**Background**

We are a survey company that builds and repairs its own field aircraft. Our crews map forests, quarries and power lines where there is no runway, and multirotors land before the job is done. We need a battery-electric fixed-wing survey drone that takes off and lands vertically. We expect to build 60 a year.

**Goals**

- Carry 2 kg of payload, camera included, at a take-off mass of at most 18.5 kg, for which our flight permit is written.
- Fly for at least 2 hours with that payload, surveying at 80 to 90 km/h.
- Two people rig it in 15 minutes without tools. Apart from the battery's, no electrical plugs are joined by hand.
- Change battery or payload without tools.

**Constraints**

- Span at most 3.8 m. No packed piece longer than 2.0 m or wider than 0.7 m.
- Battery: our standard 44.4 V, 33 Ah pack, 132 x 212 x 94 mm without its handle, 5.1 kg.
- Camera: 0.43 kg, body 100 x 68 x 40 mm, with a 50 mm lens barrel looking straight down and two M3 threads 80 mm apart.
- Withstand 3 g gusts in cruise. Withstand landings at three times the weight, with a fifth of that load sideways.
- IP55. Use from -10 to +40 °C, in full sun.
- It flies by autopilot with satellite heading, senses its height for landing and reports its position to other air traffic.
- Our workshop and regular suppliers cover welding, casting, machining, sheet metal, woodwork, moulding and forming of plastics and rubber, printing, composite lay-up, springs, coatings and electronics.

**Design reasoning**

**Loads that size the aircraft**

At 18.5 kg the weight is 181 N. A 3 g gust therefore asks 545 N of the wing, and a 3 g landing puts 545 N on the legs.

**1. Separate lift and cruise drives**

- A multirotor of this weight on four 559 mm propellers needs 1.58 kW in theory, or about 2.6 kW at 60% efficiency. The pack gives 1,465 Wh, so 80% of it lasts 27 minutes.
- Tilting rotors would save the stopped propellers' drag, but they put a moving joint and its actuator in each thrust path.
- I choose four fixed lift rotors and one pusher. The price is dead mass and drag in cruise.
- Full thrust is 82 N a rotor. Four give 4 x 82 x cos 8° = 325 N, or 1.8 times the weight.
- Hover takes an estimated 560 W at 4,700 rpm from each motor, or 1.1 N m, against 1.4 N m rated and 2.4 N m peak.
- The rotors lean outward by 8°. In hover each then pushes 45 x sin 8° = 6.3 N sideways, about 0.5 m from the middle. That is 3 N m of yaw, added to 1.1 N m of motor torque, for 1% of lift.

**2. A wing that flies slowly and packs in two**

- Two panels and the centre give about 0.83 m² on a 3.38 m span. With 4% camber and a lift coefficient of 1.3, stall comes near 60 km/h, which leaves a third in hand at 80 km/h.
- Each panel slides onto a 20 x 14 mm carbon joiner for bending and a 10 mm one, 132 mm behind, for incidence. Bolted spar flanges would need tools.
- At 3 g a panel lifts 243 N, centred about 0.76 m outside the fuselage's wing carriers. That is 185 N m on 597 mm³, or 310 MPa in the joiner.
- A sprung latch holds the panel against 2 x 82 x sin 8° = 23 N of outward rotor thrust. A D-sub with four 55 A contacts mates as the panel slides home.

**3. Rotor arms that come off**

- A fixed boom would make each packed panel about 1.1 m wide. With the arms off, the boom is 396 mm long.
- The front arm is the worse one: 82 N x 0.369 m = 30 N m at the joint. Its 30 x 27 mm tube sees 33 MPa away from its screw holes.
- A plain threaded joint would carry this bending in its thread. Instead a 48 mm nose sits in a bore, with a 15° cone at the mouth. The moment passes as a couple of about 670 N over 45 mm, and the hand-turned collar only keeps the cone seated.
- A key sets the motor upright, and a spring pawl locks the collar. Each corner has its own coding post, so a wrong arm stops before its contacts touch.
- The rear disc clears the trailing edge by 37 mm in plan.

**4. Skins that keep their shape without moulded laminate**

- Laminated sandwich would be lighter, but 14 shells, hatches and skins an aircraft mean 840 lay-ups a year. I use vacuum-formed ASA: 1.3 mm on the fuselage, and 0.8 mm on wings and tail over poured polyurethane foam.
- ASA is not stiff enough for the boom's twist, up to 82 N x 0.523 m = 43 N m. Carbon cloth at 45° lines each wing from root to just past the boom.
- ASA grows with heat far more than carbon. Outboard of the boom the spars are waxed so that the panel can slide on them, and the ailerons are of ASA like their cut-outs.

**5. A fuselage built round the battery and the joiners**

- The pack lies ahead of the joiners to balance the tail and pusher. It is raised over its stop, moved 52 mm forward and lifted out through the front hatch.
- 3 mm plywood carriers take the joiners' load into two frames. Two 6 mm frames hold the gear block.
- The camera stands on a tray that closes the belly and is held by two thumb screws. Each other payload is to get a tray of its own, not in the model yet.

**6. Tail and controls**

- A V-tail needs two plug-on panels instead of three. They stand 35° above level.
- At 100 km/h a fully deflected aileron needs about 473 Pa x 0.033 m² x 0.05 m = 0.78 N m, times an estimated hinge coefficient of 0.5, or 0.39 N m. The horn's lever is 24 mm and the servo arm's is 18 mm, so the servo gives at most about 0.3 N m of its rated 0.5 over the whole travel.

**7. Legs**

- The front bow is 5 mm 7075-T6. If the front feet take the whole landing, each sees 272 N at a 191 mm lever and 54 N sideways. That is at most 62 N m on the 154 mm³ left at the screw holes, or a nominal 400 MPa against yield near 500. The peak at the holes' edges and fatigue must be worked out before release.
- The rear leg is nylon, so the video antenna inside it can transmit. The pusher clears the ground by about 100 mm.

**8. Power and water**

- Full lift draws 4 x 42.8 = 171 A, and 217 A briefly with the pusher. The battery plug is rated at 180 A steady and 400 A briefly, and each motor has a 60 A fuse. Your pack's own current limit isn't given; please send it, as it must cover both draws.
- Lift controllers hang under their motors with fins in an open window under the pod. The cruise controller's fins stand out of the belly.
- Root joints and hatches close on foam. Servos and controllers are sealed units.

**Making 60 a year**

- *Skins, hatches, control-surface trays:* ASA formed on one tool each, with sloping walls, then trimmed and routed.
- *Frames, decks, most ribs:* laser-cut plywood with tabs and slots. Joiner and inner spar seats are reamed.
- *Nose, tail cone, stubs, saddles, pods:* nylon powder printing, which needs no tool for these hollow shapes.
- *Arm couplings:* turned 6061-T6. Sockets and plugs are hard-anodised against fretting.
- *Motor plates, latches:* laser-cut aluminium.
- *Feet:* moulded EPDM.
- *Bought:* carbon tubes, motors, propellers, servos, controllers, avionics, connectors.
- *By hand:* liners, tapes and foam.

**Assembly and service**

1. Bond frames, decks and longerons into a skeleton, with autopilot, power module and satellite antennas on it, and lower it into the bottom shell.
2. Add nose and tail cone, close the top shell, then fit joiners and root stubs.
3. Fit most of the other electronics through the hatches and the payload bay.
4. Build each wing on its spars, close the lined skins, pour the foam, and fit the tip, aileron and boom.
5. In the field, push on wings, screw on arms, plug in tails. The propellers are screwed on last at the first build, and then stay on for packing.
6. Each servo comes out on its cover after four screws and the one that links its pushrod to the horn.

**Check against the brief**

| Target | Verdict |
|---|---|
| 2 kg payload within 18.5 kg | Missed. The budget is 15.5 kg with battery and camera, but the pieces come to an estimated 17.3 kg before wires and paint. The other 1.57 kg of payload makes 18.9 kg, still without wires and paint. We need your choice now: can your permit be raised to cover them too, with the loads above reworked to match, or shall we price laminated skins, which may save only part of the excess? |
| 2 hours | To be tested. 26.4 Ah usable, less 2 Ah for hover, at an estimated 10 A gives 146 minutes. Two hours allow 12.2 A, so a drag sum must back the estimate |
| 80 to 90 km/h | To be tested; stall is worked out near 60 km/h |
| Span | Met, 3.38 m of 3.8 m |
| Packed size | Met: fuselage 1.74 m long, 0.58 m over its joiner, within 2.0 x 0.7 m |
| Rigging without tools or loose plugs | Met: panels latch, collars turn by hand, and contacts mate on the way in |
| 15 minutes | To be tested |
| Battery and payload changes | Met for battery and camera tray: hand latch, straps, thumb screws. Other payloads' trays must still be drawn. Changing the camera on a tray takes a hexagon key |
| Battery and camera fit | Met: 135 x 214 mm for the pack, a 114 x 160 mm bay for the camera, its screws 80 mm apart |
| 3 g gust | To be tested; the joiner's grip in the spar is unproven, and its pressure on the spar's wall needs a sum first |
| Landing | To be tested, above all the nylon rear leg, once its bending stress is calculated |
| IP55 | To be tested; all five motors are open, so they are bought with potted windings and sealed bearings |
| -10 to +40 °C in sun | To be tested on a whole wing |
| Autopilot, heading, height, traffic reports | Units fitted; to be tested in flight |
| 60 a year | Not shown; the hand work's hours are still to be timed |

The weak spots are my own trade-offs. Formed skins, foam and printed nylon cost the payload margin. Four lift rotors leave no spare if one fails in hover, and the aircraft then falls. Its handbook therefore tells everyone, crew included, to stay well clear while it takes off and lands. The hazard stays open: shall we add a second motor to each arm, at more mass, or does your permit allow flight with only four? The model is still drawn for 18.5 kg with formed skins.

design.py (build123d, millimetres) builds the pieces and their assembly, and ends with product, the parts list, where each made piece names the folder of its shop programs. Its other words: bodies: what moves as one, the first standing still; joins: how the copies of a body hold; joints: a tree, each at 0 in the pose drawn; stops: copies that meet at the end of a range; loops: pins that close a linkage; springs: their two ends; cables: drawn only; order: each copy with the way it comes from, and how far; show: about six seconds of the product at work; carries: the load of its use; yearly: how many are made in a year; spec: the ratings, loads, sizes and flows of such a product; drives: what moves each axis; tools: tool points with their payload; balances: it walks, flies, swims or balances. Part 1 of 5:

FILE: design.py
import functools
import math
from typing import NamedTuple

from build123d import *


CUT, KEEP = Mode.SUBTRACT, Mode.INTERSECT
UP, DOWN = 1, -1
BOND = 0.12  # glue line
SLIP = 0.3  # play in a printed bore
BED = 0.45  # room on the free side of a formed skin
TRIM = 0.09  # a formed edge stops so far short of its seam
PLY = 3
DRAFT = 0.05  # slope of formed walls
PLINTH = 6  # how far a forming tool runs on below the rim
CLOTH = 0.25  # glass tape and carbon cloth, wetted with epoxy
REAMED = 0.03  # play of a ground tube in its reamed seat

# Fuselage. Its datum runs from nose to pusher, and the shells part on it.
DATUM_HEIGHT, DATUM_SLOPE = 295, 2
NOSE, NOSE_SEAM, TAIL_SEAM, TAIL_END = -655, -527, 646, 964
GIRTHS = [  # station, half width, depth below and height above the datum
    (NOSE, 0, 0, 0), (-640, 33, 28, 25), (-600, 60, 51, 46), (NOSE_SEAM, 84, 72, 66), (-430, 97, 87, 81),
    (-310, 104, 96, 91), (-170, 107, 100, 96), (-20, 107, 101, 96), (150, 103, 98, 92), (320, 95, 90, 84),
    (480, 85, 78, 74), (TAIL_SEAM, 70, 62, 62), (810, 50, 46, 46), (TAIL_END, 28, 28, 28)]
FULL_TOP, FULL_BELLY, FLANK_LEAN = 2.2, 2.6, 0.04
SHELL = 1.3
SEAL, FOAM = 2, 3  # room for the foam tape, and its thickness
BAY_SEAL, BAY_FOAM, TRAY_T = 1.0, 1.5, 2.4  # the same under the payload tray, and its wall
ROOT_POCKET, ROOT_FOAM = 3.4, 5  # the same at the roots of wings and tails
SPIGOT = 10  # lap of nose and tail cone in the shells
FRAMES = (-450, -78, 170, 505)  # front faces
GEAR_FRAME_T = 6  # a frame stands on each side of the gear block
FLOOR_Z, DECK_Z, SHELF_Z, UPPER_Z = -62, -17, 14, 26  # upper faces
FLOOR_HALF, DECK_HALF, CARRIER_X, TAB = 56, 58, 62, 20
LONGERON_W, LONGERON_T, SEAM_TAPE = 16, 4, 25
FRONT_DECK_Y, FRONT_DECK_HALF, FRONT_DECK_TAB = 57, 77, 63  # it lies between the wing carriers
SHELF_SIZE = (120, 56)


class Hatch(NamedTuple):
    front: float
    rear: float
    edge: float  # height of its side edges
    opening: tuple  # station and half width of the hole under it
    clip: tuple  # station, angle round the girth, length and width of its toe clips


BATTERY_HATCH = Hatch(NOSE_SEAM, -188, 36, ((-512, 58), (-436, 77), (-202, 80)), (NOSE_SEAM, 38, 36, 18))
REAR_HATCH = Hatch(236, 490, 42, ((251, 72), (475, 55)), (494, 42, 24, 20))
HATCH_GAP, RAMP = 0.55, 2.2  # the ends of a recess slope
HATCH_BOWS, HATCH_BOW_DEPTH = (-430, -330, -230, 275, 375), 16  # they keep the hatches' edges down on the foam
BOLT_TRAVEL, ANTENNA_Y = 8, -92
INLET, OUTLET = (-568, 44), (790, 36)  # station and width of the cooling air's slots in the belly
PROBE_Z, PROBE_ROOT, PROBE_TIP = -30, -648, -718
BATTERY, BATTERY_REAR = (132, 212, 94), -152  # 12 cells, 33 Ah; it brings the centre of gravity to 28% of the mean chord
HANDLE_X, HANDLE_Y, HANDLE = -12, -125, (22, 84, 28)  # on the pack, from its rear
MAIN_PLUG, MAIN_PLUG_AT, MAIN_POLES = (38, 18), (35, -128, 11), 9  # QS10 on top of the pack, under the hatch
MAIN_SOCKET_LENGTH, MAIN_PLUG_LENGTH, MAIN_PLUG_NOSE = 40, 36, 12
STRAPS, STRAP_W, STRAP_T, STRAP_NOTCH, BATTERY_STOP = (-350, -222), 20, 1.2, 4, (100, 20, 12)
BAY_Y, BAY_HOLE, BAY_COVER, BAY_SCREW = 45, (114, 160, 8), (140, 216, 20), 96  # payload bay, and the way to the power board
CAMERA_Z, CAMERA_SCREW = -66, 40
RANGER_Y, RANGER_D = 240, 24  # landing range sensor
COOLER_Y, COOLER_BODY, COOLER_FLANGE, COOLER_FINS = 440, (36, 70, 15), (50, 100, 3), (2, 5.5, 9)  # the cruise controller's fins stand out of the belly: thickness, pitch, height
COOLER_HOLE, COOLER_SEAL, COOLER_SCREWS = (52.6, 102.6, 6.3), (46, 80, 4), (17, 45)
BUTTON, BUTTON_D = (-552, -130), 12  # station and angle of the arming switch: low on the nose, clear of all five discs
DIPOLES = {"Telemetry antenna": (325, 1), "ADSB antenna": (420, -1)}  # station and side: they are stuck inside the lower shell
BOARD, BOARD_Y, BOARD_HOLES = (108, 130, 2), 50, (49, 60)  # hangs under the front deck, with its terminals toward the payload bay
BOARD_INLET, BOARD_CRUISE, BRANCH_X, BRANCH_Y = (11, 16), (11, 56), 46, (1, 15, 29, 43)  # its screw terminals, from its middle
BOARD_RAILS, RAIL_Y = ((-28, 7.4), (0, 12), (28, 7.4)), -10  # place and volts
GUARD, GUARD_Y, GUARD_POST = (110, 150, 1.5), 48, 35  # keeps the payload off the board

# Landing gear
BOW_Y, BOW_Z, BOW_T, BOW_FLAT, BOW_RAKE = -305, -100, 5, 24, 22
BOW_BENDS, BOW_LAND = ((160, 45), (480, 12), (43, 33)), 6  # centre-line radius and angle, from the belly to the foot; flat between bends
BOW_WIDE, BOW_NARROW, BOW_BOLTS = 46, 16, (12, 13)
BOW_BREAK = 0.4  # chamfer on its four long edges
GEAR_BLOCK, GEAR_PLATE, GEAR_PLATE_Z = (96, 56), (40, 42, 5), -76
FOOT, FOOT_GRIP = (16, 42, 22), 11
FIN_Y, FIN_FOOT_Y, FIN_BOLTS, FIN_FLANGE = 572, 584, (19, 22), (56, 80)  # rear leg with the video antenna
FIN_WALL, FIN_ROOT_WALL, FIN_TAPER = 1.5, 5, 70  # its wall thickens toward the root over that length
FIN_FLANGE_T, FIN_FILLET = 7, 3


class Panel(NamedTuple):
    """A wing or tail panel: x runs out from its root face, y aft, z up from its chord plane."""
    span: float  # of the skins
    root: tuple  # leading and trailing edge
    end: tuple
    thick: float
    camber: float
    flap: tuple  # station where the control surface starts, its length and its chord
    throw: float
    link: float  # the linkage's place along the hinge
    servo_z: float
    spar: tuple  # y and z of the main tube
    rear: tuple  # y and z of the rear tube or pin
    plug: tuple  # y and z of the root connector
    tip: tuple  # station, rise, roll, leading edge and chord


WING = Panel(1456, (-88, 230), (-33, 143), 0.13, 0.04, (668, 660, 50), 20, 235, 7, (0, 7), (132, 5), (65, 11),
             ((1456, 0, 0, -33, 176), (1476, 0.5, 3, -29, 172), (1495, 3, 12, -19, 163), (1512, 8, 24, 2, 143),
              (1527, 16, 34, 37, 110), (1540, 26, 42, 82, 68), (1549, 35, 46, 126, 28)))
TAIL = Panel(356, (0, 194), (33, 164), 0.11, 0, (22, 324, 35), 25, 125, 0, (45, 0), (124, 0), (98, 0),
             ((356, 0, 0, 33, 131), (373, 0, 0, 41, 121.5), (389, 0, 0, 58, 103), (403, 0, 0, 82, 78),
              (414, 0, 0, 110, 49), (422, 0, 0, 136, 22.5)))
SKIN = 0.8
LINED = SKIN + CLOTH + 0.2  # depth of what lies inside a liner or tape
NOSE_TAPE, SPIGOT_DEPTH = 12, 8  # how far the tape behind the leading edge's seam, and a tip's spigot, reach
EDGE, STRAIGHT = 1.3, 0.7  # half thickness of the trailing edge; the section runs straight from this share of the chord
ROOT_X, WING_Z, ROOT_RIB = 139, 336, 6
DIHEDRAL, TAIL_SWEEP, TAIL_ROOT = 35, 7, (72, 676)  # the root's leading edge: distance from the datum, station
JOINER, REAR_JOINER, JOINER_NOSE = (20, 14, 580), (10, 7, 378), 0.8  # outside, inside, length; lead-in
SPARS = ((24, 20.1, 0, 660), (20, 16.1, 570, 1023), (16, 14, 953, 1337))  # outside, inside, from, to
REAR_SPAR, SPAR_MOUTH, SPAR_PLUG = (12, 10.2, 0, 660), 0.4, 10  # with the main spar's play it takes 0.15 of error in their pitch
WING_RIBS, TAIL_RIB = (46, 1320), 60  # they hold the tubes while the foam rises, and the first keeps it off the root plug
LANCE, RIB_B_END = (14, 26, 7), 52  # diameter, y and z of the pouring lance's way from the tip to the first rib
TAIL_WINDOW = (60, 108, 0, 9)  # from, to, z and height
DUCT, DUCT_Z, DUCT_WALL = (20, 19), 9, 0.5  # leads from the root to the boom
TAIL_SPAR, TAIL_PIN = (10, 8, -55, 220), (8, 30, 63)
HINGE_GAP, FLAP_BEVEL, TAPE = 1.0, 30, (16, 0.2)
FLAP_LAND, FLAP_RIB, FLAP_VENT = 4, (16, 20), (2, 15)  # glued flange; block over the horn; diameter of the vents, and distance from the ends
SERVO_ARM, PUSHROD, HORN_EYE = 18, 56, (-4, -10)
SERVO_LUGS, SERVO_SEAT, SERVO_WEB = (-26, 11), -12, 3
NUT_TRAP = (1.6, 4.2)  # depth and width of the groove that keeps the servo's nuts from turning
SERVO_WELL, SERVO_HOLE, SERVO_LAP, COVER_T, COVER_SCREWS = (50, 52), (68, 60), 6, 1.2, (29.5, 20)  # each servo comes out on its cover
LENS = (1468, 2)  # inner and rear edge
LAMP = (1483, 6)
WING_LATCH, TAIL_LATCH_DEPTH, LATCH_TRAVEL = (-40, 8, 4.7), 20, 2.4  # y, z and depth in the stub
WING_REACH, TAIL_REACH, LATCH_DOWEL, SLIDER = 22, 43, -11, 7.5
TAIL_DOWEL_WAY, TAIL_DOWEL_BOSS = 30, 7  # length of the way to a tail latch's dowel, and the boss that walls it off from the hull
LATCH_GROOVE = (-2.1, 1.8)  # its walls, from the slider's middle: with the panel home, the slider drops in with 0.5 to spare
LATCH_BUSH_D, LATCH_SHIM = 10, 0.5  # the pin screws in from outside, on a shim that is chosen to give that play
# D-sub 9W4, shell size B (IEC 60807): the shells stand 6 proud of their flanges, which mate 6.1 to 7.1 apart
DSUB_MALE, DSUB_FEMALE, DSUB_BODY, DSUB_CUTOUT, DSUB_FLANGE = (39.8, 9.2), (38.4, 8.2), (41.3, 10.7), (42.5, 11.4), (53, 12.5, 1)
DSUB_HOLES, DSUB_SHELL, DSUB_GAP, DSUB_FLOAT, DSUB_CUPS, DSUB_POWER = 47, 6, 6.3, 0.6, 11, (-15, -8, 8, 15)
DSUB_SEAT = DSUB_GAP + 2 * DSUB_FLANGE[2]  # the plug lies on the root rib, and the socket in a pocket so deep
ROOT_SEAL = ((68, 28, 8), (56, 16, 2))  # foam ring round it
TAIL_PLUG, TAIL_SEAL = (20, 7), (8.5, 6.7)  # the dark gasket runs round both pins and the plug, with these radii at its ends

# Booms
BOOM_X, BOOM_Z, CANT = 535, 305, 8
TUBE_D, TUBE_WALL = 30, 1.5  # carbon
TUBE_BORE = TUBE_D - 2 * TUBE_WALL
SADDLE = (-88, 268)
SADDLE_ROWS = ((-88, 18.5, 18.5), (-80, 21, 24), (-70, 25, 31), (-40, 27, 42), (20, 27, 44), (90, 26, 43),
               (160, 25, 37), (205, 23, 29), (238, 20.5, 23), (268, 18.5, 18.5))  # station, half width, height
SADDLE_DECK = (175, 27)  # station and underside of the deck that backs its roof where that runs out under the trailing edge
SLEEVE_Y = 238  # the saddle's tail is a sleeve of its own, for the printer's room
BOOM_BOLTS, BOOM_BOLT_X, BOOM_BOSS, BOOM_RIB = (-30, 113), 21, 12, 24  # four bolts pass beside the tube
BOLT_SEAT, BOOM_INSERT_Z, BOOM_WIRE, BOOM_HOLE = -8, 29, sum(SADDLE) / 2, 16
BOOM_SPACER, BOOM_BUSH = (8, 5), (10, 12, 2)  # each bolt clamps a bonded tube to a bonded bush, and no nylon: its length, and its flange
CHIMNEY, CHIMNEY_SEAL = (32, 20), (4, 3.1)  # the leads rise to the wing in it, and a foam ring on top keeps rain out of the tube: its thickness and room
DRAIN, TUBE_DRAINS, SADDLE_DRAINS = 3, (-17, 197), (-39, 100, 126)  # at the low ends of the tube and of the saddle's chambers
ROTOR_Y = (-477, 523)
THREAD, PITCH, SOCKET_LENGTH, SOCKET_BORE, INSERT_BORE, PLUG_BORE = 34, 1.5, 20, 22, 16, 20
THREAD_ALLOWANCE = 0.14  # the socket's thread is cut to class 6e (ISO 965), which leaves room for its hard coat
SOCKET_SPIGOT, SPIGOT_SCREW = 45, 40  # into the centre tube; its screw holds it, and sets the rotor's cant
SHOULDER, RELIEF, CORD = -17, 31.6, 1.5  # an O-ring seals each end of a collar
FLANGE, COLLAR_D, ARM_SCREW, KNURL = 3, 40, 34, (-8, 6)  # the knurl runs from, to
# The arm's bending passes as a couple through the cone at the mouth and the far end of the nose. The collar only keeps the cone seated
NOSE_LENGTH, NOSE_PLAY, CONE_LENGTH, CONE_ANGLE, FLANGE_GAP = 48, 0.12, 6, 15, 0.4  # the hard coats of nose and bore take half of that play
KEY, KEY_END, KEY_SEAT = (3, 12), -13.5, 1.8  # the key enters 5 ahead of the contacts
# Teeth round the collar's mouth: a leaf under the boom locks it until its tab is lifted
RATCHET_TEETH, RATCHET_START, RATCHET_ROOT, RATCHET_LENGTH, RATCHET_RELIEF = 18, -90, 18.9, 7, (2, 0.5)
PAWL_SEAT, PAWL_T, PAWL_W, PAWL_TONGUE, PAWL_LENGTH, PAWL_TAB = 18.6, 0.8, 10.6, 5, 46.5, (35, 3.5, 4)  # the tab's angle, radius and length
NECK, MOUNT_T, MOUNT_SLOT, MOUNT_SCREW = 44, 5, 18, 53  # from the motor's axis
POWER_WAYS, SIGNAL_WAY = ((5, -7.2), (-5, -7.2)), (0, -10.6)  # through the arm's end
POD_ROWS = ((22, 39, 39, 0), (14, 41.5, 43, -2), (4, 42, 46, -4), (-6, 39.5, 45, -5), (-14, 33.5, 39, -5),
            (-18, 27, 32, -4.5), (-21, 19, 23, -4), (-23, 9, 11, -3))  # height, half width, half length, centre
POD_SCREWS, ESC_SCREWS = ((0, -30), (-13, 31)), ((-12, -20), (12, 20))
POD_TIES, POD_TIE_SEAT, POD_TIE_TOP, POD_LIP = ((0, -42), (25, 25), (-25, 25)), -3, 7.5, 2.5  # three screws and a lip hold the rim on the bowl
ESC, ESC_GAP, ESC_FINS, POD_WINDOW = (48, 28, 9), 3, 9, (56, 36, 6)  # the controller stands off the motor's plate, with its fins out below
MOTOR_CIRCLE, HUB_CIRCLE, CLAMP_T = 30, 20, 2
BULKHEAD_Y, BULKHEAD_D, BULKHEAD_T, BULKHEAD_ARM = 944, 52, 6, 12  # the cruise motor stands on this cross, and comes out aft with it
RIM_SCREW, RIM_TAP = 30.3, 5  # radius of the four screw heads round it, and depth of their threads
PHASE_WAY = (11, -11)  # where the motor's leads pass
CONE_WALL, SCOOP_W = 885, 30  # behind this wall a scoop under the belly leads air through the cruise motor
SCOOP = ((CONE_WALL + 2, -50.5), (908, -48.5), (929, -33))  # its floor: station and height


class Motor(NamedTuple):
    d: float
    height: float
    base: float
    stack: tuple  # laminations from, to
    yoke: float
    teeth: int
    tooth: float
    poles: int
    window: float  # four in its base


LIFT_MOTOR, CRUISE_MOTOR = Motor(70, 30, 42, (10, 20), 19, 24, 2.6, 28, 0), Motor(50, 52, 44, (13, 42), 12.5, 12, 3.6, 14, 9.4)
BASE_T, SHAFT, BEARING = 5.5, 8, (16, 5)  # sealed 688 bearings


class Propeller(NamedTuple):
    pitch: float
    hub: tuple
    blade: tuple  # radius, chord, thickness, lead of the leading edge


LIFT_PROP = Propeller(183, (36, 8), ((12, 22, 6.4, 11), (30, 25, 5.5, 12), (52, 40, 5, 15), (80, 52, 4.6, 18), (120, 50, 4, 18),
                                     (170, 42, 3.2, 16), (220, 31, 2.4, 12), (262, 20, 1.7, 8), (279.5, 11, 1.1, 4)))
PUSHER = Propeller(254, (42, 18), ((14, 24, 13, 12), (34, 24, 11, 12), (62, 31, 8, 15), (100, 37, 6.2, 18), (140, 35, 5, 17),
                                   (180, 27, 3.8, 13), (210, 19, 2.8, 9), (228.5, 11, 2, 5)))

# Bought electronic units: width, length, height, and the place on their deck
UNITS = {"Data radio": (46, 66, 16, 28, 331), "GNSS receiver": (38, 54, 12, -30, 330), "ADSB unit": (26, 32, 10, -36, 420)}
POWER_MODULE = (44, 46, 22)  # lies crosswise on a shelf behind the battery
AIRSPEED, GNSS_D, LUG, LUG_T, TEE_HOLE = (22, 26, 12, 42), 40, 5, 3, 4.3
AUTOPILOT, AUTOPILOT_Y, DAMPER = (45, 95, 32), 232, (12, 5)

sin, cos, tan = (lambda a, f=f: f(math.radians(a)) for f in (math.sin, math.cos, math.tan))


# ---------------------------------------------------------------- plain features

def rod(d, a, b):
    way = Vector(b) - Vector(a)
    return Solid.make_cylinder(d / 2, way.length, Plane(origin=a, z_dir=way))


def block(x0, x1, y0, y1, z0, z1):
    return Solid.make_box(x1 - x0, y1 - y0, z1 - z0, Plane(origin=(x0, y0, z0)))


def column(width, length, radius, z0, z1, at=(0, 0)):
    with BuildPart() as part:
        with BuildSketch(Plane.XY.offset(z0)), Locations(at):
            RectangleRounded(width, length, radius)
        extrude(amount=z1 - z0)
    return part.part


def turned(*profile):
    """A round body from its half section (diameter, z)."""
    with BuildPart() as part:
        with BuildSketch(Plane.XZ):
            Polygon(*[(d / 2, z) for d, z in profile], align=None)
        revolve(axis=Axis.Z)
    return part.part


def lines(*points):
    return [Edge.make_line(a, b) for a, b in zip(points, points[1:])]


def circle_of(d, count, start=0):
    return [(d / 2 * cos(start + 360 * k / count), d / 2 * sin(start + 360 * k / count)) for k in range(count)]


def mirrored(shape):
    with BuildPart() as part:
        add(shape, clean=False)
        mirror(about=Plane.YZ, mode=Mode.REPLACE)
    return part.part


def frame(origin, z, x=None):
    return Location(Plane(origin=origin, z_dir=z, x_dir=x))


def at(place, x=0, y=0, z=0):
    return (place * Pos(x, y, z)).position


def way(place, x=0, y=0, z=0):
    return at(place, x, y, z) - at(place)


def twin(place, flip="X"):
    """The place on the left for a piece that is symmetric, or mirrored, along its own axis flip."""
    other = lambda v: Vector(-v.X, v.Y, v.Z)
    return frame(other(at(place)), other(way(place, z=-1 if flip == "Z" else 1)), other(way(place, x=-1 if flip == "X" else 1)))


def both(*places, flip="X"):
    return [*places, *(twin(p, flip) for p in places)]


# ---------------------------------------------------------------- the fuselage's skin

LINES = Edge.make_spline([row[1:] for row in GIRTHS], parameters=[math.sqrt(row[0] - NOSE) for row in GIRTHS]).geom_adaptor()


def girth(y, inset=0.0):
    """Half width, depth and height at a station, so far inside the skin."""
    sizes = lambda s: Vector(LINES.Value(math.sqrt(s - NOSE)))
    return [v - inset * math.hypot(1, slope) for v, slope in zip(sizes(y), (sizes(y + 0.05) - sizes(y - 0.05)) * 10)]


def skin_point(y, angle, inset=0.0):
    """Angle 0 is the right flank, 90 the spine, -90 the keel."""
    half, depth, height = girth(y, inset)
    fade = min(1, (TAIL_END + 20 - y) / 200)  # the tail cone ends round
    full, high = (FULL_TOP, height) if sin(angle) >= 0 else (FULL_BELLY, depth)
    full = 2 + (full - 2) * fade * (2 - fade)
    reach = (abs(cos(angle)) ** full + abs(sin(angle)) ** full) ** (-1 / full)
    z = high * sin(angle) * reach
    return Vector((half - FLANK_LEAN * abs(z)) * cos(angle) * reach, y, z)


def skin_frame(y, angle):
    """z points out of the skin, y aft."""
    round_it, aft = skin_point(y, angle - 1) - skin_point(y, angle + 1), skin_point(y + 1, angle) - skin_point(y - 1, angle)
    return frame(skin_point(y, angle), round_it.cross(aft), round_it)


def girth_wire(y, inset=0.0, side=0, drop=0.0):
    arcs = [Edge.make_spline([skin_point(y, s * 9 * k, inset) for k in range(21)], parameters=list(range(21))) for s in ([side] if side else [UP, DOWN])]
    if not side:
        return Wire(arcs)
    right, left = arcs[0] @ 0, arcs[0] @ 1
    skirt = [p + Vector(math.copysign(2 * DRAFT * drop, p.X), 0, -side * drop) for p in (left, right)] if drop else []
    return Wire([*arcs, *lines(left, *skirt, right)])


def girth_face(y, inset):
    return Face(Plane.XZ.offset(-y).to_local_coords(girth_wire(y, inset)))


@functools.cache
def hull(y0, y1, inset=0.0, side=0, drop=0.0):
    """The fuselage between two stations; side gives the half above or below the datum, which runs on by drop."""
    t0, t1 = math.sqrt(y0 - NOSE), math.sqrt(y1 - NOSE)
    count = max(3, round((t1 - t0) * 1.1))
    return Solid.make_loft([girth_wire(NOSE + (t0 + (t1 - t0) * k / count) ** 2, inset, side, drop) for k in range(count + 1)])


def patch(region, outer, inner, side):
    """The part of a region that lies between two depths in the skin."""
    box = region.bounding_box()
    with BuildPart() as part:
        add(region)
        add(hull(box.min.Y - 2, box.max.Y + 2, outer, side, PLINTH), mode=KEEP)
        add(hull(box.min.Y - 3, box.max.Y + 3, inner, side, PLINTH + 1), mode=CUT)
    return part.part


# ---------------------------------------------------------------- the panels' skin

def edges_at(panel, s):
    return [a + (b - a) * s / panel.span for a, b in zip(panel.root, panel.end)]


def ordinate(panel, u, side):
    """After a NACA four-digit section, as a share of the chord."""
    v = 1.06 * u
    half = 5 * panel.thick * (0.2969 * math.sqrt(v) - 0.126 * v - 0.3516 * v ** 2 + 0.2843 * v ** 3 - 0.1015 * v ** 4)
    return half + side * panel.camber * (1 - ((v - 0.4) / (0.4 if v < 0.4 else 0.6)) ** 2)


def aft_slope(panel, side):
    return ordinate(panel, STRAIGHT, side) / (1 - STRAIGHT)


def foil(panel, lead, chord, side, inset=0.0):
    """One side of a section as (y, z): the curve from the leading edge, and last the trailing edge."""
    curve = lambda u: Vector(u * chord, chord * ordinate(panel, u, side) + EDGE * (1 - (1 - u / STRAIGHT) ** 2))
    points = [Vector(inset, 0)]
    for k in range(1, 15):
        u = STRAIGHT * (k / 14) ** 2
        along = (curve(u * 1.001) - curve(u * 0.999)).normalized()
        points.append(curve(u) + Vector(along.Y, -along.X) * inset)
    slope = aft_slope(panel, side)
    low = EDGE - inset * math.hypot(1, slope)
    back = max(max(inset, -BOND) + 0.1, (0.3 - low) / slope)
    points.append(Vector(chord - back, low + slope * back))
    return [(lead + p.X, side * p.Y) for p in points]


def foil_at(panel, s, side, inset=0.0):
    lead, trail = edges_at(panel, s)
    return [Vector(s, y, z) for y, z in foil(panel, lead, trail - lead, side, inset)]


def foil_edges(points):
    return [Edge.make_spline(points[:-1], parameters=list(range(len(points) - 1))), Edge.make_line(*points[-2:])]


def closed(upper, lower):
    return Wire([*foil_edges(upper), Edge.make_line(upper[-1], lower[-1]), *foil_edges(lower)])


def foil_wire(panel, s, inset=0.0):
    return closed(foil_at(panel, s, UP, inset), foil_at(panel, s, DOWN, inset))


def underside(panel, s, y):
    """Height of the lower skin's outside, ahead of the straight part."""
    lead, trail = edges_at(panel, s)
    u = (y - lead) / (trail - lead)
    return -(trail - lead) * ordinate(panel, u, DOWN) - EDGE * (1 - (1 - u / STRAIGHT) ** 2)


def panel_body(panel, s0, s1, inset=0.0):
    return Solid.make_loft([foil_wire(panel, s, inset) for s in (s0, s1)], True)


def hinge_frame(panel):
    """x runs along the control surface's nose from its inner end, in the chord plane."""
    sweep = math.degrees(math.atan2(panel.end[1] - panel.root[1], panel.span))
    start, _, chord = panel.flap
    return Pos(start, edges_at(panel, start)[1] - chord / cos(sweep), 0) * Rot(0, 0, sweep)


def flap_slope(panel, side):
    return aft_slope(panel, side) / way(hinge_frame(panel), x=1).X


def flap_face(panel, side, y):
    return side * (EDGE + flap_slope(panel, side) * (panel.flap[2] - y))


def flap_heel(panel):
    """Where the bevel of the control surface's nose meets its underside."""
    return (flap_face(panel, UP, 0) - flap_face(panel, DOWN, 0)) / (1 / tan(FLAP_BEVEL) + flap_slope(panel, DOWN))


def notch(panel, side, grown):
    """The cut-out for the control surface; its walls close the panel as a rear web."""
    def outline(z):
        g = grown + HINGE_GAP / 2 + DRAFT * z
        corners = [(-g - 0.3, -g), (panel.flap[1] + g + 0.3, -g), (panel.flap[1] + g + 0.3, 80), (-g - 0.3, 80)]
        return hinge_frame(panel) * Wire.make_polygon([(x, y, side * z) for x, y in corners])
    return Solid.make_loft([outline(-PLINTH - 1), outline(30)], True)


def half_panel(panel, side, s0, s1, inset=0.0, drop=0.0):
    """One side of a panel as a solid; with an inset and a drop it is the skin's inside, and its forming tool."""
    def outline(s):
        points = foil_at(panel, s, side, inset)
        rim = [Vector(s, points[-1].Y + 0.1 + 2 * DRAFT * drop, -side * drop)]
        rim += [Vector(s, points[0].Y - 2 * DRAFT * drop, -side * drop)] if drop else []
        return Wire([*foil_edges(points), *lines(points[-1], *rim, points[0])])
    with BuildPart() as part:
        add(Solid.make_loft([outline(s0), outline(s1)], True))
        if s1 > panel.flap[0]:
            add(notch(panel, side, inset), mode=CUT)
    return part.part


def tip_body(panel, rows, inset=0.0):
    def outline(s, rise, roll, lead, chord):
        sides = [[Vector(0, y, z) for y, z in foil(panel, lead, chord, side, inset)] for side in (UP, DOWN)]
        return Location((s, 0, rise), (0, -roll, 0)) * (hollow(*(points[5:-1] for points in sides)) if inset else closed(*sides))
    def hollow(upper, lower):
        return Wire([Edge.make_spline(upper), Edge.make_line(upper[-1], lower[-1]), Edge.make_spline(lower), Edge.make_line(upper[0], lower[0])])
    return Solid.make_loft([outline(*row) for row in rows])


# ---------------------------------------------------------------- where things stand (right side; twin() gives the left)

FUSELAGE = Pos(0, 0, DATUM_HEIGHT) * Rot(DATUM_SLOPE, 0, 0)
WING_AT = Pos(ROOT_X, 0, WING_Z)
TAIL_ON_CONE = Pos(TAIL_ROOT[0] * cos(DIHEDRAL), TAIL_ROOT[1], TAIL_ROOT[0] * sin(DIHEDRAL)) * Rot(0, -DIHEDRAL, 0) * Rot(0, 0, TAIL_SWEEP)
TAIL_AT = FUSELAGE * TAIL_ON_CONE
BOOM_AT = Pos(BOOM_X, 0, BOOM_Z)
BOOM_S = BOOM_X - ROOT_X
LINER_END = BOOM_S + BOOM_BOLT_X + 20  # the carbon liners run from the root past the boom
SKIN_SPLIT = BOOM_S - 11  # the lower skin is in two lengths, joined above the saddle
BOOM_FIXINGS = [(side * BOOM_BOLT_X, y) for y in BOOM_BOLTS for side in (1, -1)]
OUTWARD = frame((0, 0, 0), (1, 0, 0), (0, 1, 0))  # z along the span, x aft: ribs and tubes
INWARD = frame((0, 0, 0), (-1, 0, 0), (0, -1, 0))  # z into the fuselage, y up: latches and plugs
FLIP, AFT, FORWARD = Rot(180, 0, 0), Rot(-90, 0, 0), Rot(90, 0, 0)  # turn z down, or along y
CRUISE_AT = FUSELAGE * frame((0, BULKHEAD_Y, 0), (0, 1, 0), (1, 0, 0)) * Rot(0, 0, 45)
BULKHEAD_AT = frame((0, BULKHEAD_Y - BULKHEAD_T / 2, 0), (0, 1, 0), (1, 0, 0))
RIM_SEATS = [frame((x, y, 0), (x, y, 0), (0, 0, 1)) for x, y in circle_of(2 * RIM_SCREW, 4)]
WING_LATCH_AT = Pos(-WING_LATCH[2], *WING_LATCH[:2]) * INWARD
TAIL_LATCH_AT = Pos(-TAIL_LATCH_DEPTH, *TAIL.rear) * INWARD
HATCH_LATCHES = [FUSELAGE * skin_frame(BATTERY_HATCH.rear, 90), FUSELAGE * skin_frame(REAR_HATCH.front, 90) * Rot(0, 0, 180)]
SHELVES = [Pos(0, FRAMES[0], SHELF_Z) * Rot(0, 0, 180), Pos(0, FRAMES[3] + PLY, SHELF_Z), Pos(0, FRAMES[1], UPPER_Z) * Rot(0, 0, 180)]
GEAR_FRAMES = (BOW_Y - GEAR_BLOCK[1] / 2 - GEAR_FRAME_T, BOW_Y + GEAR_BLOCK[1] / 2)  # front faces
BUTTON_AT = FUSELAGE * skin_frame(*BUTTON) * Pos(0, 0, BOND)
COOLER_AT = skin_frame(COOLER_Y, -90) * Pos(0, 0, 0.5)  # z out of the belly
COOLER_FIXINGS = [(sx * COOLER_SCREWS[0], sy * COOLER_SCREWS[1]) for sx in (1, -1) for sy in (1, -1)]
BATTERY_AT = FUSELAGE * Pos(0, BATTERY_REAR, FLOOR_Z)
PLUG_AT = BATTERY_AT * Pos(0, 0, BATTERY[2]) * Pos(MAIN_PLUG_AT)


def on_fuselage(place, x=0, y=0, z=0):
    return at(FUSELAGE.inverse() * place, x, y, z)


def boom_frames(y, out, side):
    """The coupling (z outward along the arm, y up the motor) and the pod (z up the motor, y toward the wing)."""
    up = Vector(side * sin(CANT), 0, cos(CANT))
    mouth = SADDLE[out > 0] + out * SOCKET_LENGTH
    ahead = Vector(0, out, 0)
    return frame((side * BOOM_X, mouth, BOOM_Z), ahead, up.cross(ahead)), frame((side * BOOM_X, y, BOOM_Z), up, up.cross(ahead))


CORNERS = [(y, out, side) for side in (1, -1) for y, out in zip(ROTOR_Y, (-1, 1))]  # right front, right rear, left front, left rear
COUPLINGS, PODS = zip(*(boom_frames(*corner) for corner in CORNERS))
ARM_LENGTHS = [abs(y - end) - SOCKET_LENGTH - FLANGE - NECK for y, end in zip(ROTOR_Y, SADDLE)]
MOTORS = [pod * Pos(0, 0, MOUNT_T / 2) for pod in PODS]
HUBS = [motor * Pos(0, 0, LIFT_MOTOR.height) for motor in MOTORS]
PUSHER_AT = CRUISE_AT * Pos(0, 0, CRUISE_MOTOR.height) * Rot(0, 0, -43)


def horn_frame(panel):
    y = flap_heel(panel) + 1
    return hinge_frame(panel) * Pos(panel.link, y, flap_face(panel, DOWN, y)) * Rot(math.degrees(math.atan(flap_slope(panel, DOWN))), 0, 0)


def linkage(panel):
    """Servo output, its arm's pin, the horn's pin and the pushrod, each with x along the hinge."""
    hinge = hinge_frame(panel)
    eye = at(hinge.inverse() * horn_frame(panel), 0, *HORN_EYE)
    rise = math.degrees(math.asin((eye.Z - panel.servo_z + SERVO_ARM) / PUSHROD))
    servo = hinge * Pos(panel.link, eye.Y - PUSHROD * cos(rise), panel.servo_z)
    pin = servo * Pos(0, 0, -SERVO_ARM)
    return servo, pin, hinge * Pos(eye), pin * Pos(3.1, 0, 0) * Rot(rise, 0, 0)


def servo_hatch(panel):
    centre = at(linkage(panel)[0], -14, -7)
    return round(centre.X), round(centre.Y)


def cover_seats(panel):
    """Under the heads of the cover's screws."""
    s, y = servo_hatch(panel)
    places = [(s + sx * COVER_SCREWS[0], y + sy * COVER_SCREWS[1]) for sx in (1, -1) for sy in (1, -1)]
    return [(*place, round(underside(panel, *place) - 0.4, 1)) for place in places]


def foot_z(y):
    """Height in the fuselage of the middle of a foot that stands on the floor."""
    return (FOOT[2] / 2 - DATUM_HEIGHT - y * sin(DATUM_SLOPE)) / cos(DATUM_SLOPE)


def bow_path():
    """The right leg's centre line: each arc's start, middle and end as (x, z, angle), and the length of the last straight."""
    x, z, angle, arcs = BOW_FLAT, -BOW_T / 2, 0, []
    for k, (radius, turn) in enumerate(BOW_BENDS):
        if k:
            x, z = x + BOW_LAND * cos(angle), z - BOW_LAND * sin(angle)
        arcs.append([(x + radius * (sin(angle + f * turn) - sin(angle)), z + radius * (cos(angle + f * turn) - cos(angle)), angle + f * turn) for f in (0, 0.5, 1)])
        x, z, angle = arcs[-1][2]
    return arcs, z + BOW_Z - (foot_z(BOW_Y - BOW_RAKE) + FOOT[2] / 2 - FOOT_GRIP)


BOW_AT = FUSELAGE * Pos(0, BOW_Y, BOW_Z)
BOW_HOLES = [(sx * BOW_BOLTS[0], BOW_Y + sy * BOW_BOLTS[1]) for sx in (1, -1) for sy in (1, -1)]
FEET = [*both(FUSELAGE * Pos(bow_path()[0][-1][2][0], BOW_Y - BOW_RAKE, foot_z(BOW_Y - BOW_RAKE))), FUSELAGE * Pos(0, FIN_FOOT_Y, foot_z(FIN_FOOT_Y))]
FIN_SEATS = [(x, y, round(-girth(y)[1]) - 4) for x in (FIN_BOLTS[0], -FIN_BOLTS[0]) for y in (FIN_Y - FIN_BOLTS[1], FIN_Y + FIN_BOLTS[1])]  # under the screws' heads
BAY_SEATS = [(0, y, round(-girth(y)[1]) - 4) for y in (BAY_Y - BAY_SCREW, BAY_Y + BAY_SCREW)]
INSERT_IN = 7  # from a screw's seat outside the belly to its insert


# ---------------------------------------------------------------- fuselage

def hatch_opening(hatch, grown=0.0):
    with BuildSketch() as outline:
        Polygon(*[(x, y) for y, x in hatch.opening], *[(-x, y) for y, x in hatch.opening[::-1]], align=None)
        fillet(outline.vertices(), 16)
        if grown:
            offset(amount=grown)
    return outline.sketch


def recess(hatch, inset):
    depth, run = SHELL + SEAL, inset / 2 + 1.2 * RAMP
    sill = hull(hatch.front - 25, hatch.rear + 10, inset + depth, UP)
    ramps = [Solid.make_loft([girth_wire(y + out * (inset / 2 + f * RAMP), inset + (1 - f) * depth, UP) for f in (-0.3, 1.3)], True)
             for y, out in ((hatch.front, -1), (hatch.rear, 1)) if y != NOSE_SEAM]
    return block(-150, 150, hatch.front - (20 if hatch.front == NOSE_SEAM else run), hatch.rear + run, hatch.edge - inset, 150).cut(sill, *ramps)


@functools.cache
def upper_body(inset=0.0, past=0.0, drop=0.0):
    """The upper half with the recesses that the hatches lie in."""
    with BuildPart() as part:
        add(hull(NOSE_SEAM - past, TAIL_SEAM + past, inset, UP, drop))
        for hatch in (BATTERY_HATCH, REAR_HATCH):
            add(recess(hatch, inset), mode=CUT)
    return part.part


def cross_holes():
    """Diameter, station and height of the holes through both flanks: joiners and wing harness."""
    return [(d, *tuple(on_fuselage(WING_AT, 0, *place))[1:]) for d, place in ((20.5, WING.spar), (10.5, WING.rear), (25, WING.plug))]


def trimmed(x0, x1, y0, y1, side):
    return block(x0 + TRIM, x1 - TRIM, y0 + TRIM, y1 - TRIM, *sorted((side * TRIM, side * 150)))


def make_upper_shell():
    with BuildPart() as part:
        add(upper_body())
        add(trimmed(-150, 150, NOSE_SEAM, TAIL_SEAM, UP), mode=KEEP)
        add(upper_body(SHELL, 5, PLINTH), mode=CUT)
        for hatch in (BATTERY_HATCH, REAR_HATCH):
            extrude(hatch_opening(hatch), 150, dir=(0, 0, 1), mode=CUT)
        add([rod(d, (-150, y, z), (150, y, z)) for d, y, z in cross_holes()], mode=CUT)
        add(rod(6.5, (0, ANTENNA_Y, 50), (0, ANTENNA_Y, 150)), mode=CUT)
    return part.part


def belly_holes():
    """Diameter and place"""
    return [*((5, *p) for p in BOW_HOLES), *((5, x, y) for x, y, _ in FIN_SEATS + BAY_SEATS), (9, 0, FIN_Y), (RANGER_D + 0.2, 0, RANGER_Y)]


def make_lower_shell():
    with BuildPart() as part:
        add(hull(NOSE_SEAM, TAIL_SEAM, 0, DOWN))
        add(trimmed(-150, 150, NOSE_SEAM, TAIL_SEAM, DOWN), mode=KEEP)
        add(hull(NOSE_SEAM - 5, TAIL_SEAM + 5, SHELL, DOWN, PLINTH), mode=CUT)
        add([column(*BAY_HOLE, -150, -10, (0, BAY_Y)), column(*COOLER_HOLE, -150, -10, (0, COOLER_Y))], mode=CUT)
        add([rod(d, (x, y, -150), (x, y, -10)) for d, x, y in belly_holes()], mode=CUT)
    return part.part


def hatch_cover(hatch):
    over = RAMP * SEAL / (SHELL + SEAL) - HATCH_GAP  # its lower edge lies part way up the slope
    return patch(block(-150, 150, max(hatch.front - over, NOSE_SEAM + HATCH_GAP), hatch.rear + over, hatch.edge + HATCH_GAP, 150), 0, SHELL, UP)


def make_battery_hatch():
    return hatch_cover(BATTERY_HATCH)


def make_rear_hatch():
    return hatch_cover(REAR_HATCH)


def hatch_bow(y):
    """Lying flat: its y is the fuselage's z. Its ends hang in the opening.."""
    hatch, station = (BATTERY_HATCH, y) if y < 0 else (REAR_HATCH, y + PLY)
    (y0, x0), (y1, x1) = hatch.opening[-2:]
    with BuildPart() as part:
        with BuildSketch():
            add(girth_face(station, SHELL + 0.1))
            add(girth_face(station, SHELL + HATCH_BOW_DEPTH), mode=CUT)
            with Locations((0, 70)):
                Rectangle(2 * (x0 + (x1 - x0) * (y - y0) / (y1 - y0) - 4), 80, mode=KEEP)
        extrude(amount=PLY, dir=(0, 0, 1))
    return part.part


def make_hatch_bow_a():
    return hatch_bow(HATCH_BOWS[0])


def make_hatch_bow_b():
    return hatch_bow(HATCH_BOWS[1])


def make_hatch_bow_c():
    return hatch_bow(HATCH_BOWS[2])


def make_hatch_bow_d():
    return hatch_bow(HATCH_BOWS[3])


def make_hatch_bow_e():
    return hatch_bow(HATCH_BOWS[4])


def hatch_seal(hatch):
    with BuildPart() as band:
        extrude(hatch_opening(hatch, 7), 150, dir=(0, 0, 1))
        extrude(hatch_opening(hatch, 1), 150, dir=(0, 0, 1), mode=CUT)
    return patch(band.part & block(-200, 200, -900, 900, hatch.edge, 140), SHELL + SEAL - FOAM, SHELL + SEAL, UP)


def make_battery_hatch_seal():
    return hatch_seal(BATTERY_HATCH)


def make_rear_hatch_seal():
    return hatch_seal(REAR_HATCH)


@functools.cache
def toe_clip(hatch):
    """Lies across the seam: the hatch's corner tucks under it."""
    y, angle, length, width = hatch.clip
    rim = [block(0, 150, hatch.front - 0.5, hatch.rear + 5, 0, hatch.edge + 1.5), block(0, 150, hatch.rear - 0.5, hatch.rear + 5, 0, 150)]
    with BuildPart() as part:
        add(patch(skin_frame(y, angle) * column(length, width, 4, -10, 10), -3.2, -0.18, UP))
        add(hull(y - 30, y + 30, -0.8, UP) & rim[0].fuse(rim[1]), mode=CUT)  # clears the recess's rim
    return part.part


def make_right_front_clip():
    return toe_clip(BATTERY_HATCH)


def make_left_front_clip():
    return mirrored(toe_clip(BATTERY_HATCH))


def make_right_rear_clip():
    return toe_clip(REAR_HATCH)


def make_left_rear_clip():
    return mirrored(toe_clip(REAR_HATCH))


def make_latch_case():
    with BuildPart() as part:
        add(column(34, 36, 3, -1, 7, (0, 20)))
        chamfer(part.edges().group_by(Axis.Z)[-1], 0.8)
        add([rod(380, (0, -5, -189.85), (0, 45, -189.85)), block(-20, 20, 0, 7, -2, 0.5)], mode=CUT)  # sits on the crown, behind the slope
        add([block(-11.3, 11.3, 0, 11, -2, 3.4), block(-13.3, 13.3, 10, 20 + BOLT_TRAVEL, -2, 3.4)], mode=CUT)
        add(block(-2.3, 2.3, 16, 35, -2, 4.6), mode=CUT)  # spring pocket
        add(column(20, 12, 2, 0, 8, (0, 10.5)), mode=CUT)  # thumb window
    return part.part


def make_hatch_bolt():
    with BuildPart() as part:
        with BuildSketch() as outline:
            Polygon((-11, -6), (11, -6), (11, 10), (13, 10), (13, 20), (2.3, 20), (2.3, 17), (-2.3, 17), (-2.3, 20), (-13, 20), (-13, 10), (-11, 10), align=None)
            fillet(outline.vertices().group_by(Axis.Y)[0], 3)
            with Locations((0, 7)):
                SlotOverall(12, 4, mode=CUT)
        extrude(amount=3)
    return part.part


def make_spring(length):
    return turned((3.2, 0), (4, 0), (4, length), (3.2, length))


def make_nose():
    """Its lip is bonded into the shells all round, and steps down under the hatch's sill."""
    lap = SHELL + BOND
    sill = lambda inset, y0, y1: block(-150, 150, y0, y1, BATTERY_HATCH.edge - inset, 150).cut(hull(y0 - 3, y1 + 3, inset + SHELL + SEAL))
    with BuildPart() as part:
        add(hull(NOSE + 0.2, NOSE_SEAM))
        add(rod(19, (0, PROBE_ROOT, PROBE_Z), (0, PROBE_ROOT + 45, PROBE_Z)))
        add(hull(NOSE + 6, NOSE_SEAM - 5, SHELL).cut(rod(15, (0, PROBE_ROOT, PROBE_Z), (0, PROBE_ROOT + 34, PROBE_Z))), mode=CUT)
        add(hull(NOSE_SEAM - 2, NOSE_SEAM + SPIGOT, lap).cut(sill(lap, NOSE_SEAM - 3, NOSE_SEAM + SPIGOT + 1)))
        add(hull(NOSE_SEAM - 7, NOSE_SEAM + SPIGOT + 2, lap + SHELL).cut(sill(lap + SHELL, NOSE_SEAM - 3, NOSE_SEAM + SPIGOT + 3)), mode=CUT)
        add(rod(10 + SLIP, (0, PROBE_ROOT - 1, PROBE_Z), (0, PROBE_ROOT + 50, PROBE_Z)), mode=CUT)
        add(vent_slots(*INLET), mode=CUT)
        add(skin_frame(*BUTTON) * rod(BUTTON_D + 5, (0, 0, -5), (0, 0, 0)))
        add(skin_frame(*BUTTON) * rod(BUTTON_D + SLIP, (0, 0, -6), (0, 0, 1)), mode=CUT)
    return part.part


def vent_slots(y, width):
    return [column(width, 5, 2, -100, -20, (0, y + k * 12)) for k in (-1, 0, 1)]


def vent_mesh(y, width):
    return patch(column(width + 10, 39, 4, -100, -20, (0, y)), SHELL + 0.1, SHELL + 0.5, DOWN)


def make_inlet_mesh():
    return vent_mesh(*INLET)


def make_outlet_mesh():
    return vent_mesh(*OUTLET)


PROBE_BUSH = [(6.1, -20), (9.4, -20), (10, -19.7), (10, 0), (19, 0), (19, 10), (9, 24), (6.1, 24)]


def make_probe_bush():
    return turned(*PROBE_BUSH)


def make_pitot_tube():
    tip = PROBE_ROOT - PROBE_TIP
    return turned((2, -28), (4, -28), (4, -20), (6, -20), (6, tip - 3), (3, tip), (2, tip))


def latch_slot(reach, dowel_from):
    """Room for a latch slider, its spring and its stop dowel."""
    return [block(-SLIDER - 0.25, SLIDER + 0.25, -reach - 5, 8 + LATCH_TRAVEL + 0.5, -1.7, 1.7), rod(4.4, (0, -reach - 5, 0), (0, 15, 0)),
            rod(2.1, (0, LATCH_DOWEL, -4.1), (0, LATCH_DOWEL, 4)), rod(3, (0, LATCH_DOWEL, -dowel_from), (0, LATCH_DOWEL, -4))]


def scoop(wall):
    (y0, z0), (y1, z1), (y2, z2) = SCOOP
    with BuildPart() as part:
        with BuildSketch(Plane.YZ):
            Polygon((y0, -22), (y0, z0 - wall), (y1 + wall / 3, z1 - wall), (y2 + 4 * wall, z2 + wall), (y2 + 4 * wall, -22), align=None)
        extrude(amount=SCOOP_W / 2 + wall, both=True)
    return part.part


def tail_seal_body(grown, z0, z1):
    """Round the plug's place, with z into the fuselage."""
    (x0, x1), (r0, r1) = (TAIL.plug[0] - y for y, _ in (TAIL.spar, TAIL.rear)), (r + grown for r in TAIL_SEAL)
    lean = math.degrees(math.asin((r0 - r1) / (x0 - x1)))
    with BuildPart() as part:
        with BuildSketch(Plane.XY.offset(z0)):
            with BuildLine():
                front, rear = (ThreePointArc((x - r * sin(lean), r * cos(lean)), (x + out * r, 0), (x - r * sin(lean), -r * cos(lean))) for x, r, out in ((x0, r0, 1), (x1, r1, -1)))
                for end in (0, 1):
                    Line(front @ end, rear @ end)
            make_face()
        extrude(amount=z1 - z0, dir=(0, 0, 1))
    return part.part


def make_tail_seal():
    with BuildPart() as part:
        add(tail_seal_body(0, ROOT_POCKET - ROOT_FOAM, ROOT_POCKET))
        add(column(*(size + 2.6 for size in TAIL_PLUG), 0.5, -ROOT_FOAM, ROOT_FOAM), mode=CUT)
        add([rod(d + SLIP, (TAIL.plug[0] - y, 0, -ROOT_FOAM), (TAIL.plug[0] - y, 0, ROOT_FOAM)) for d, (y, _) in ((TAIL_SPAR[0], TAIL.spar), (TAIL_PIN[0], TAIL.rear))], mode=CUT)
    return part.part

def make_tail_cone():
    lap, (front, _), (rear, _), (plug, _) = SHELL + BOND, TAIL.spar, TAIL.rear, TAIL.plug
    sides = lambda shapes: [TAIL_ON_CONE * s for s in shapes] + [(TAIL_ON_CONE * s).mirror(Plane.YZ) for s in shapes]
    pad, (wide, high) = Solid.extrude(Face(foil_wire(TAIL, 0)), (-22, 0, 0)), (size + 2 + SLIP for size in TAIL_PLUG)
    bosses = [rod(15, (1, front, 0), (-65, front, 0)), rod(13, (1, rear, 0), (-TAIL_PIN[1] - 4, rear, 0)), block(-16, 1, plug - 13, plug + 13, -6.5, 6.5),
              TAIL_LATCH_AT * block(-SLIDER - 2, SLIDER + 2, -TAIL_REACH - 5, 17, -5.5, 5.5), TAIL_LATCH_AT * rod(TAIL_DOWEL_BOSS, (0, LATCH_DOWEL, -TAIL_DOWEL_WAY), (0, LATCH_DOWEL, 0))]
    holes = [rod(TAIL_SPAR[0] + SLIP, (1, front, 0), (TAIL_SPAR[2] - 1, front, 0)), rod(TAIL_PIN[0] + SLIP, (1, rear, 0), (-TAIL_PIN[1] - 1, rear, 0)),
             Pos(0, plug, 0) * INWARD * tail_seal_body(SLIP, -1, ROOT_POCKET),
             *(Pos(-ROOT_POCKET, y, 0) * INWARD * turned((0, 0), (d + 1.4, 0), (d, 0.7), (0, 0.7)) for y, d in ((front, TAIL_SPAR[0]), (rear, TAIL_PIN[0]))),
             block(-20, 1, plug - wide / 2, plug + wide / 2, -high / 2, high / 2),
             *(TAIL_LATCH_AT * s for s in latch_slot(TAIL_REACH, TAIL_DOWEL_WAY))]
    with BuildPart() as part:
        add(hull(TAIL_SEAM, TAIL_END))  # the seam ahead of it is the limit of the printer's room
        add([*sides([pad]), scoop(1.5)])
        add(hull(TAIL_SEAM + 5, CONE_WALL, SHELL).cut(*sides(bosses)), mode=CUT)
        add([hull(CONE_WALL + 2, SCOOP[-1][0], SHELL), scoop(0)], mode=CUT)
        add([rod(47, (0, SCOOP[-1][0] - 1, 0), (0, BULKHEAD_Y, 0)), rod(BULKHEAD_D + 0.4, (0, BULKHEAD_Y - BULKHEAD_T, 0), (0, TAIL_END + 1, 0))], mode=CUT)
        add(hull(TAIL_SEAM - SPIGOT, TAIL_SEAM + 2, lap))
        add(hull(TAIL_SEAM - SPIGOT - 2, TAIL_SEAM + 7, lap + SHELL), mode=CUT)
        add(sides(holes), mode=CUT)
        add(rod(12, (PHASE_WAY[0], CONE_WALL - 1, PHASE_WAY[1]), (PHASE_WAY[0], CONE_WALL + 3, PHASE_WAY[1])), mode=CUT)
        add([BULKHEAD_AT * p * turned((0, -6), (3.4, -6), (3.4, -1.66), (6.72, 0), (7.2, 0), (7.2, 3), (0, 3)) for p in RIM_SEATS], mode=CUT)
        add(vent_slots(*OUTLET), mode=CUT)
    return part.part


def make_bulkhead_plate():
    with BuildPart() as part:
        with BuildSketch() as outline:
            Rectangle(2 * BULKHEAD_D, BULKHEAD_ARM)
            Rectangle(BULKHEAD_ARM, 2 * BULKHEAD_D)
            fillet(outline.vertices().sort_by_distance((0, 0, 0))[:4], 4)
            Circle(BULKHEAD_D / 2, mode=KEEP)
            Circle(5, mode=CUT)
            with PolarLocations(MOTOR_CIRCLE / 2, 4):
                Circle(2.25, mode=CUT)
        extrude(amount=BULKHEAD_T / 2, both=True)
        add([p * rod(3, (0, 0, 0), (0, 0, BULKHEAD_D / 2 - RIM_SCREW - RIM_TAP - 1)) for p in RIM_SEATS], mode=CUT)
    return part.part


@functools.cache
def stub():
    """The wing root's fairing, in the wing's own frame."""
    flare = ((0, 0), (-12, 0), (-24, -0.3), (-36, -1.5), (-48, -2.2), (-66, -2.2), (-84, -2))
    (y, z), (ry, rz), (py, pz) = WING.spar, WING.rear, WING.plug
    bosses = [rod(JOINER[0] + 5, (1, y, z), (-90, y, z)), block(-90, 1, y - 2, y + 2, -30, 40), block(-90, 1, ry - 9, ry + 9, -30, 40),
              block(-ROOT_POCKET - 1.6, 1, py - 37, py + 37, -30, 40), block(-DSUB_SEAT - 12, 1, py - 29, py + 29, pz - 9, pz + 9), block(-17, 1, WING_LATCH[0] - SLIDER - 2, WING_LATCH[0] + SLIDER + 2, -30, 40)]
    socket = Pos(0, py, pz) * INWARD
    with BuildPart() as part:
        add(Solid.make_loft([foil_wire(WING, s, inset) for s, inset in flare]))
        add(panel_body(WING, -88, -2.5, 1.7).cut(*bosses), mode=CUT)
        add(WING_AT.inverse() * FUSELAGE * hull(-130, 270, -BOND, UP), mode=CUT)
        add([rod(JOINER[0] + SLIP, (1, y, z), (-90, y, z)), rod(REAR_JOINER[0] + SLIP, (1, ry, rz), (-90, ry, rz))], mode=CUT)
        add(socket * column(*(size + 0.6 for size in ROOT_SEAL[0]), -1, ROOT_POCKET), mode=CUT)
        floating = lambda size: [side + 2 * DSUB_FLOAT for side in size[:2]]
        add([socket * column(*floating(DSUB_FLANGE), 1.5, 0, DSUB_SEAT), socket * column(*floating(DSUB_BODY), 1.5, 0, DSUB_SEAT + 4.5)], mode=CUT)
        add(socket * column(38, 11, 2, 0, DSUB_SEAT + 13), mode=CUT)
        add(socket * column(DSUB_HOLES + 3.4, 3.4, 1.5, 0, DSUB_SEAT + 4.5), mode=CUT)  # the screws bite only behind the socket's body, where there is wall
        add([socket * rod(2.2, (x, 0, 0), (x, 0, DSUB_SEAT + 13)) for x in (DSUB_HOLES / 2, -DSUB_HOLES / 2)], mode=CUT)
        add([WING_LATCH_AT * s for s in (*latch_slot(WING_REACH, 6), rod(9, (0, 0, -6), (0, 0, 10.3)))], mode=CUT)
    return part.part


def make_right_stub():
    return stub()


def make_left_stub():
    return mirrored(stub())


def make_root_seal():
    with BuildPart() as part:
        with BuildSketch(Plane.XY.offset(ROOT_POCKET - ROOT_FOAM)):
            RectangleRounded(*ROOT_SEAL[0])
            RectangleRounded(*ROOT_SEAL[1], mode=CUT)
        extrude(amount=ROOT_FOAM)
    return part.part


def make_tube(outside, inside, length, nose=0.3, mouth=0.0):
    """Both ends have a lead-in outside; mouth gives the first one inside."""
    bore = [(inside, mouth), (inside + 2 * mouth, 0)] if mouth else [(inside, 0)]
    return turned(*bore, (outside - 2 * nose, 0), (outside, 2 * nose), (outside, length - 2 * nose), (outside - 2 * nose, length), (inside, length))


def frame_plate(y, top, windows, slots, thick=PLY):
    """A frame, lying flat: its y is the fuselage's z.."""
    station = y if y < -100 else y + thick
    with BuildPart() as part:
        with BuildSketch():
            add(girth_face(station, SHELL + 0.1))
            with Locations((0, top + 100)):
                Rectangle(300, 200, mode=CUT)
            seat = girth(y + PLY / 2, SHELL + BOND)[0] - LONGERON_W
            with Locations((seat + 19.8, 0), (-seat - 19.8, 0)):
                Rectangle(40, LONGERON_T + 0.2, mode=CUT)
            tape = skin_point(station, 9, SHELL + CLOTH + 0.2).X
            with Locations((tape + 20, 0), (-tape - 20, 0)):
                Rectangle(40, SEAM_TAPE + 2, mode=CUT)
            for x, z, width, height in windows:
                with Locations(*{(x, z), (-x, z)}):
                    RectangleRounded(width, height, min(width, height, 28) / 2 - 1, mode=CUT)
            for x, z, width, height in slots:
                with Locations(*{(x, z), (-x, z)}):
                    Rectangle(width + 0.2, height + 0.2, mode=CUT)
        extrude(amount=thick, dir=(0, 0, 1))
    return part.part


def tab_slot(z, x=30):
    return x, z - PLY / 2, TAB, PLY


CARRIER_SLOT, SIDE_WINDOW = (CARRIER_X, 22, PLY, TAB), (81, 18, 20, 22)


def make_nose_frame():
    return frame_plate(FRAMES[0], 26, [(0, -26, 116, 52)], [tab_slot(FLOOR_Z, 20), tab_slot(SHELF_Z)])


def gear_frame(y):
    """Cradles the battery, and takes the gear's load up to the longerons."""
    room = (0, FLOOR_Z + 50, BATTERY[0] + 3, 100)
    with BuildPart() as part:
        add(frame_plate(y, -LONGERON_T / 2 - 0.1, [], [(0, FLOOR_Z, 2 * FLOOR_HALF, 2 * PLY)], GEAR_FRAME_T))
        add(column(*room[2:], 5, -1, GEAR_FRAME_T + 1, room[:2]), mode=CUT)
    return part.part


def make_front_gear_frame():
    return gear_frame(GEAR_FRAMES[0])


def make_rear_gear_frame():
    return gear_frame(GEAR_FRAMES[1])


def make_battery_frame():
    return frame_plate(FRAMES[1], 120, [(0, 52, 100, 44), (0, -19, 108, 68), SIDE_WINDOW], [tab_slot(FLOOR_Z, 20), tab_slot(UPPER_Z), CARRIER_SLOT])


def make_spar_frame():
    return frame_plate(FRAMES[2], 120, [(0, 32, 104, 76), (0, -54, 110, 48), SIDE_WINDOW], [tab_slot(DECK_Z, 12), CARRIER_SLOT])


def make_tail_frame():
    return frame_plate(FRAMES[3], 120, [(0, 38, 76, 34), (0, -3, 104, 16), (0, -44, 84, 32)], [tab_slot(DECK_Z, 12), tab_slot(SHELF_Z)])


def flat_panel(half, y0, y1, tabs, holes=(), windows=()):
    """A floor, deck or shelf with tabs (x, y) into its frames.."""
    with BuildPart() as part:
        with BuildSketch():
            with Locations((0, (y0 + y1) / 2)):
                Rectangle(2 * half, y1 - y0)
            with Locations(*[(side * x, y) for x, y in tabs for side in (1, -1)]):
                Rectangle(TAB, 2 * PLY)
            for place in holes:
                with Locations(place):
                    Circle(TEE_HOLE / 2, mode=CUT)
            for x, y, width, length in windows:
                with Locations((x, y)):
                    RectangleRounded(width, length, min(width, length, 16) / 2 - 0.5, mode=CUT)
        extrude(amount=PLY)
    return part.part


def lugs(name):
    _, length, _, x, y = UNITS[name]
    return [(x, y + side * (length / 2 + LUG)) for side in (1, -1)]


BOARD_SCREWS = [(sx * BOARD_HOLES[0], BOARD_Y + sy * BOARD_HOLES[1]) for sx in (1, -1) for sy in (1, -1)]
GNSS_AT, AIRSPEED_AT = (0, SHELF_SIZE[1] / 2), (AIRSPEED[3], SHELF_SIZE[1] / 2)
MODULE_LUGS = [(side * (POWER_MODULE[1] / 2 + LUG), SHELF_SIZE[1] / 2) for side in (1, -1)]
AIRSPEED_LUGS = [(AIRSPEED_AT[0], AIRSPEED_AT[1] + side * (AIRSPEED[1] / 2 + LUG)) for side in (1, -1)]


def make_battery_floor():
    y0, y1 = FRAMES[0] + PLY, FRAMES[1]
    windows = [(0, -416, 72, 40), (0, BOW_Y, 40, 42), (0, -188, 76, 36), (0, -105, 80, 28)]
    with BuildPart() as part:
        add(flat_panel(FLOOR_HALF, y0, y1, [(20, y0), (20, y1)], windows=windows))
        with Locations(*[(side * FLOOR_HALF, y, 0) for y in STRAPS for side in (1, -1)]):
            Box(2 * STRAP_NOTCH, STRAP_W + 1, 3 * PLY, mode=CUT)
    return part.part


def make_front_deck():
    """Lying across: its x is the fuselage's y. The board lies against its four corners."""
    half, middle = CARRIER_X - PLY / 2, BOARD_Y - FRONT_DECK_Y
    windows = [(middle, 0, BOARD[1] - 4, 84), (middle, 0, 2 * BOARD_HOLES[1] - 18, BOARD[0])]
    return flat_panel(FRONT_DECK_HALF, -half, half, [(FRONT_DECK_TAB, -half), (FRONT_DECK_TAB, half)], [(y - FRONT_DECK_Y, x) for x, y in BOARD_SCREWS], windows)


def make_rear_deck():
    y0, y1 = FRAMES[2] + PLY, FRAMES[3]
    holes = [p for name in UNITS for p in lugs(name)]
    return flat_panel(DECK_HALF, y0, y1, [(12, y0), (12, y1)], holes, [(40, 240, 18, 60), (-32, 475, 30, 30), (14, 404, 36, 44)])


def make_shelf():
    return flat_panel(SHELF_SIZE[0] / 2 - 4, 0, SHELF_SIZE[1], [(30, 0)], AIRSPEED_LUGS + MODULE_LUGS)


def joiner_seats():
    return [(d + REAMED, y, z) for d, (_, y, z) in zip((JOINER[0], REAR_JOINER[0]), cross_holes())]
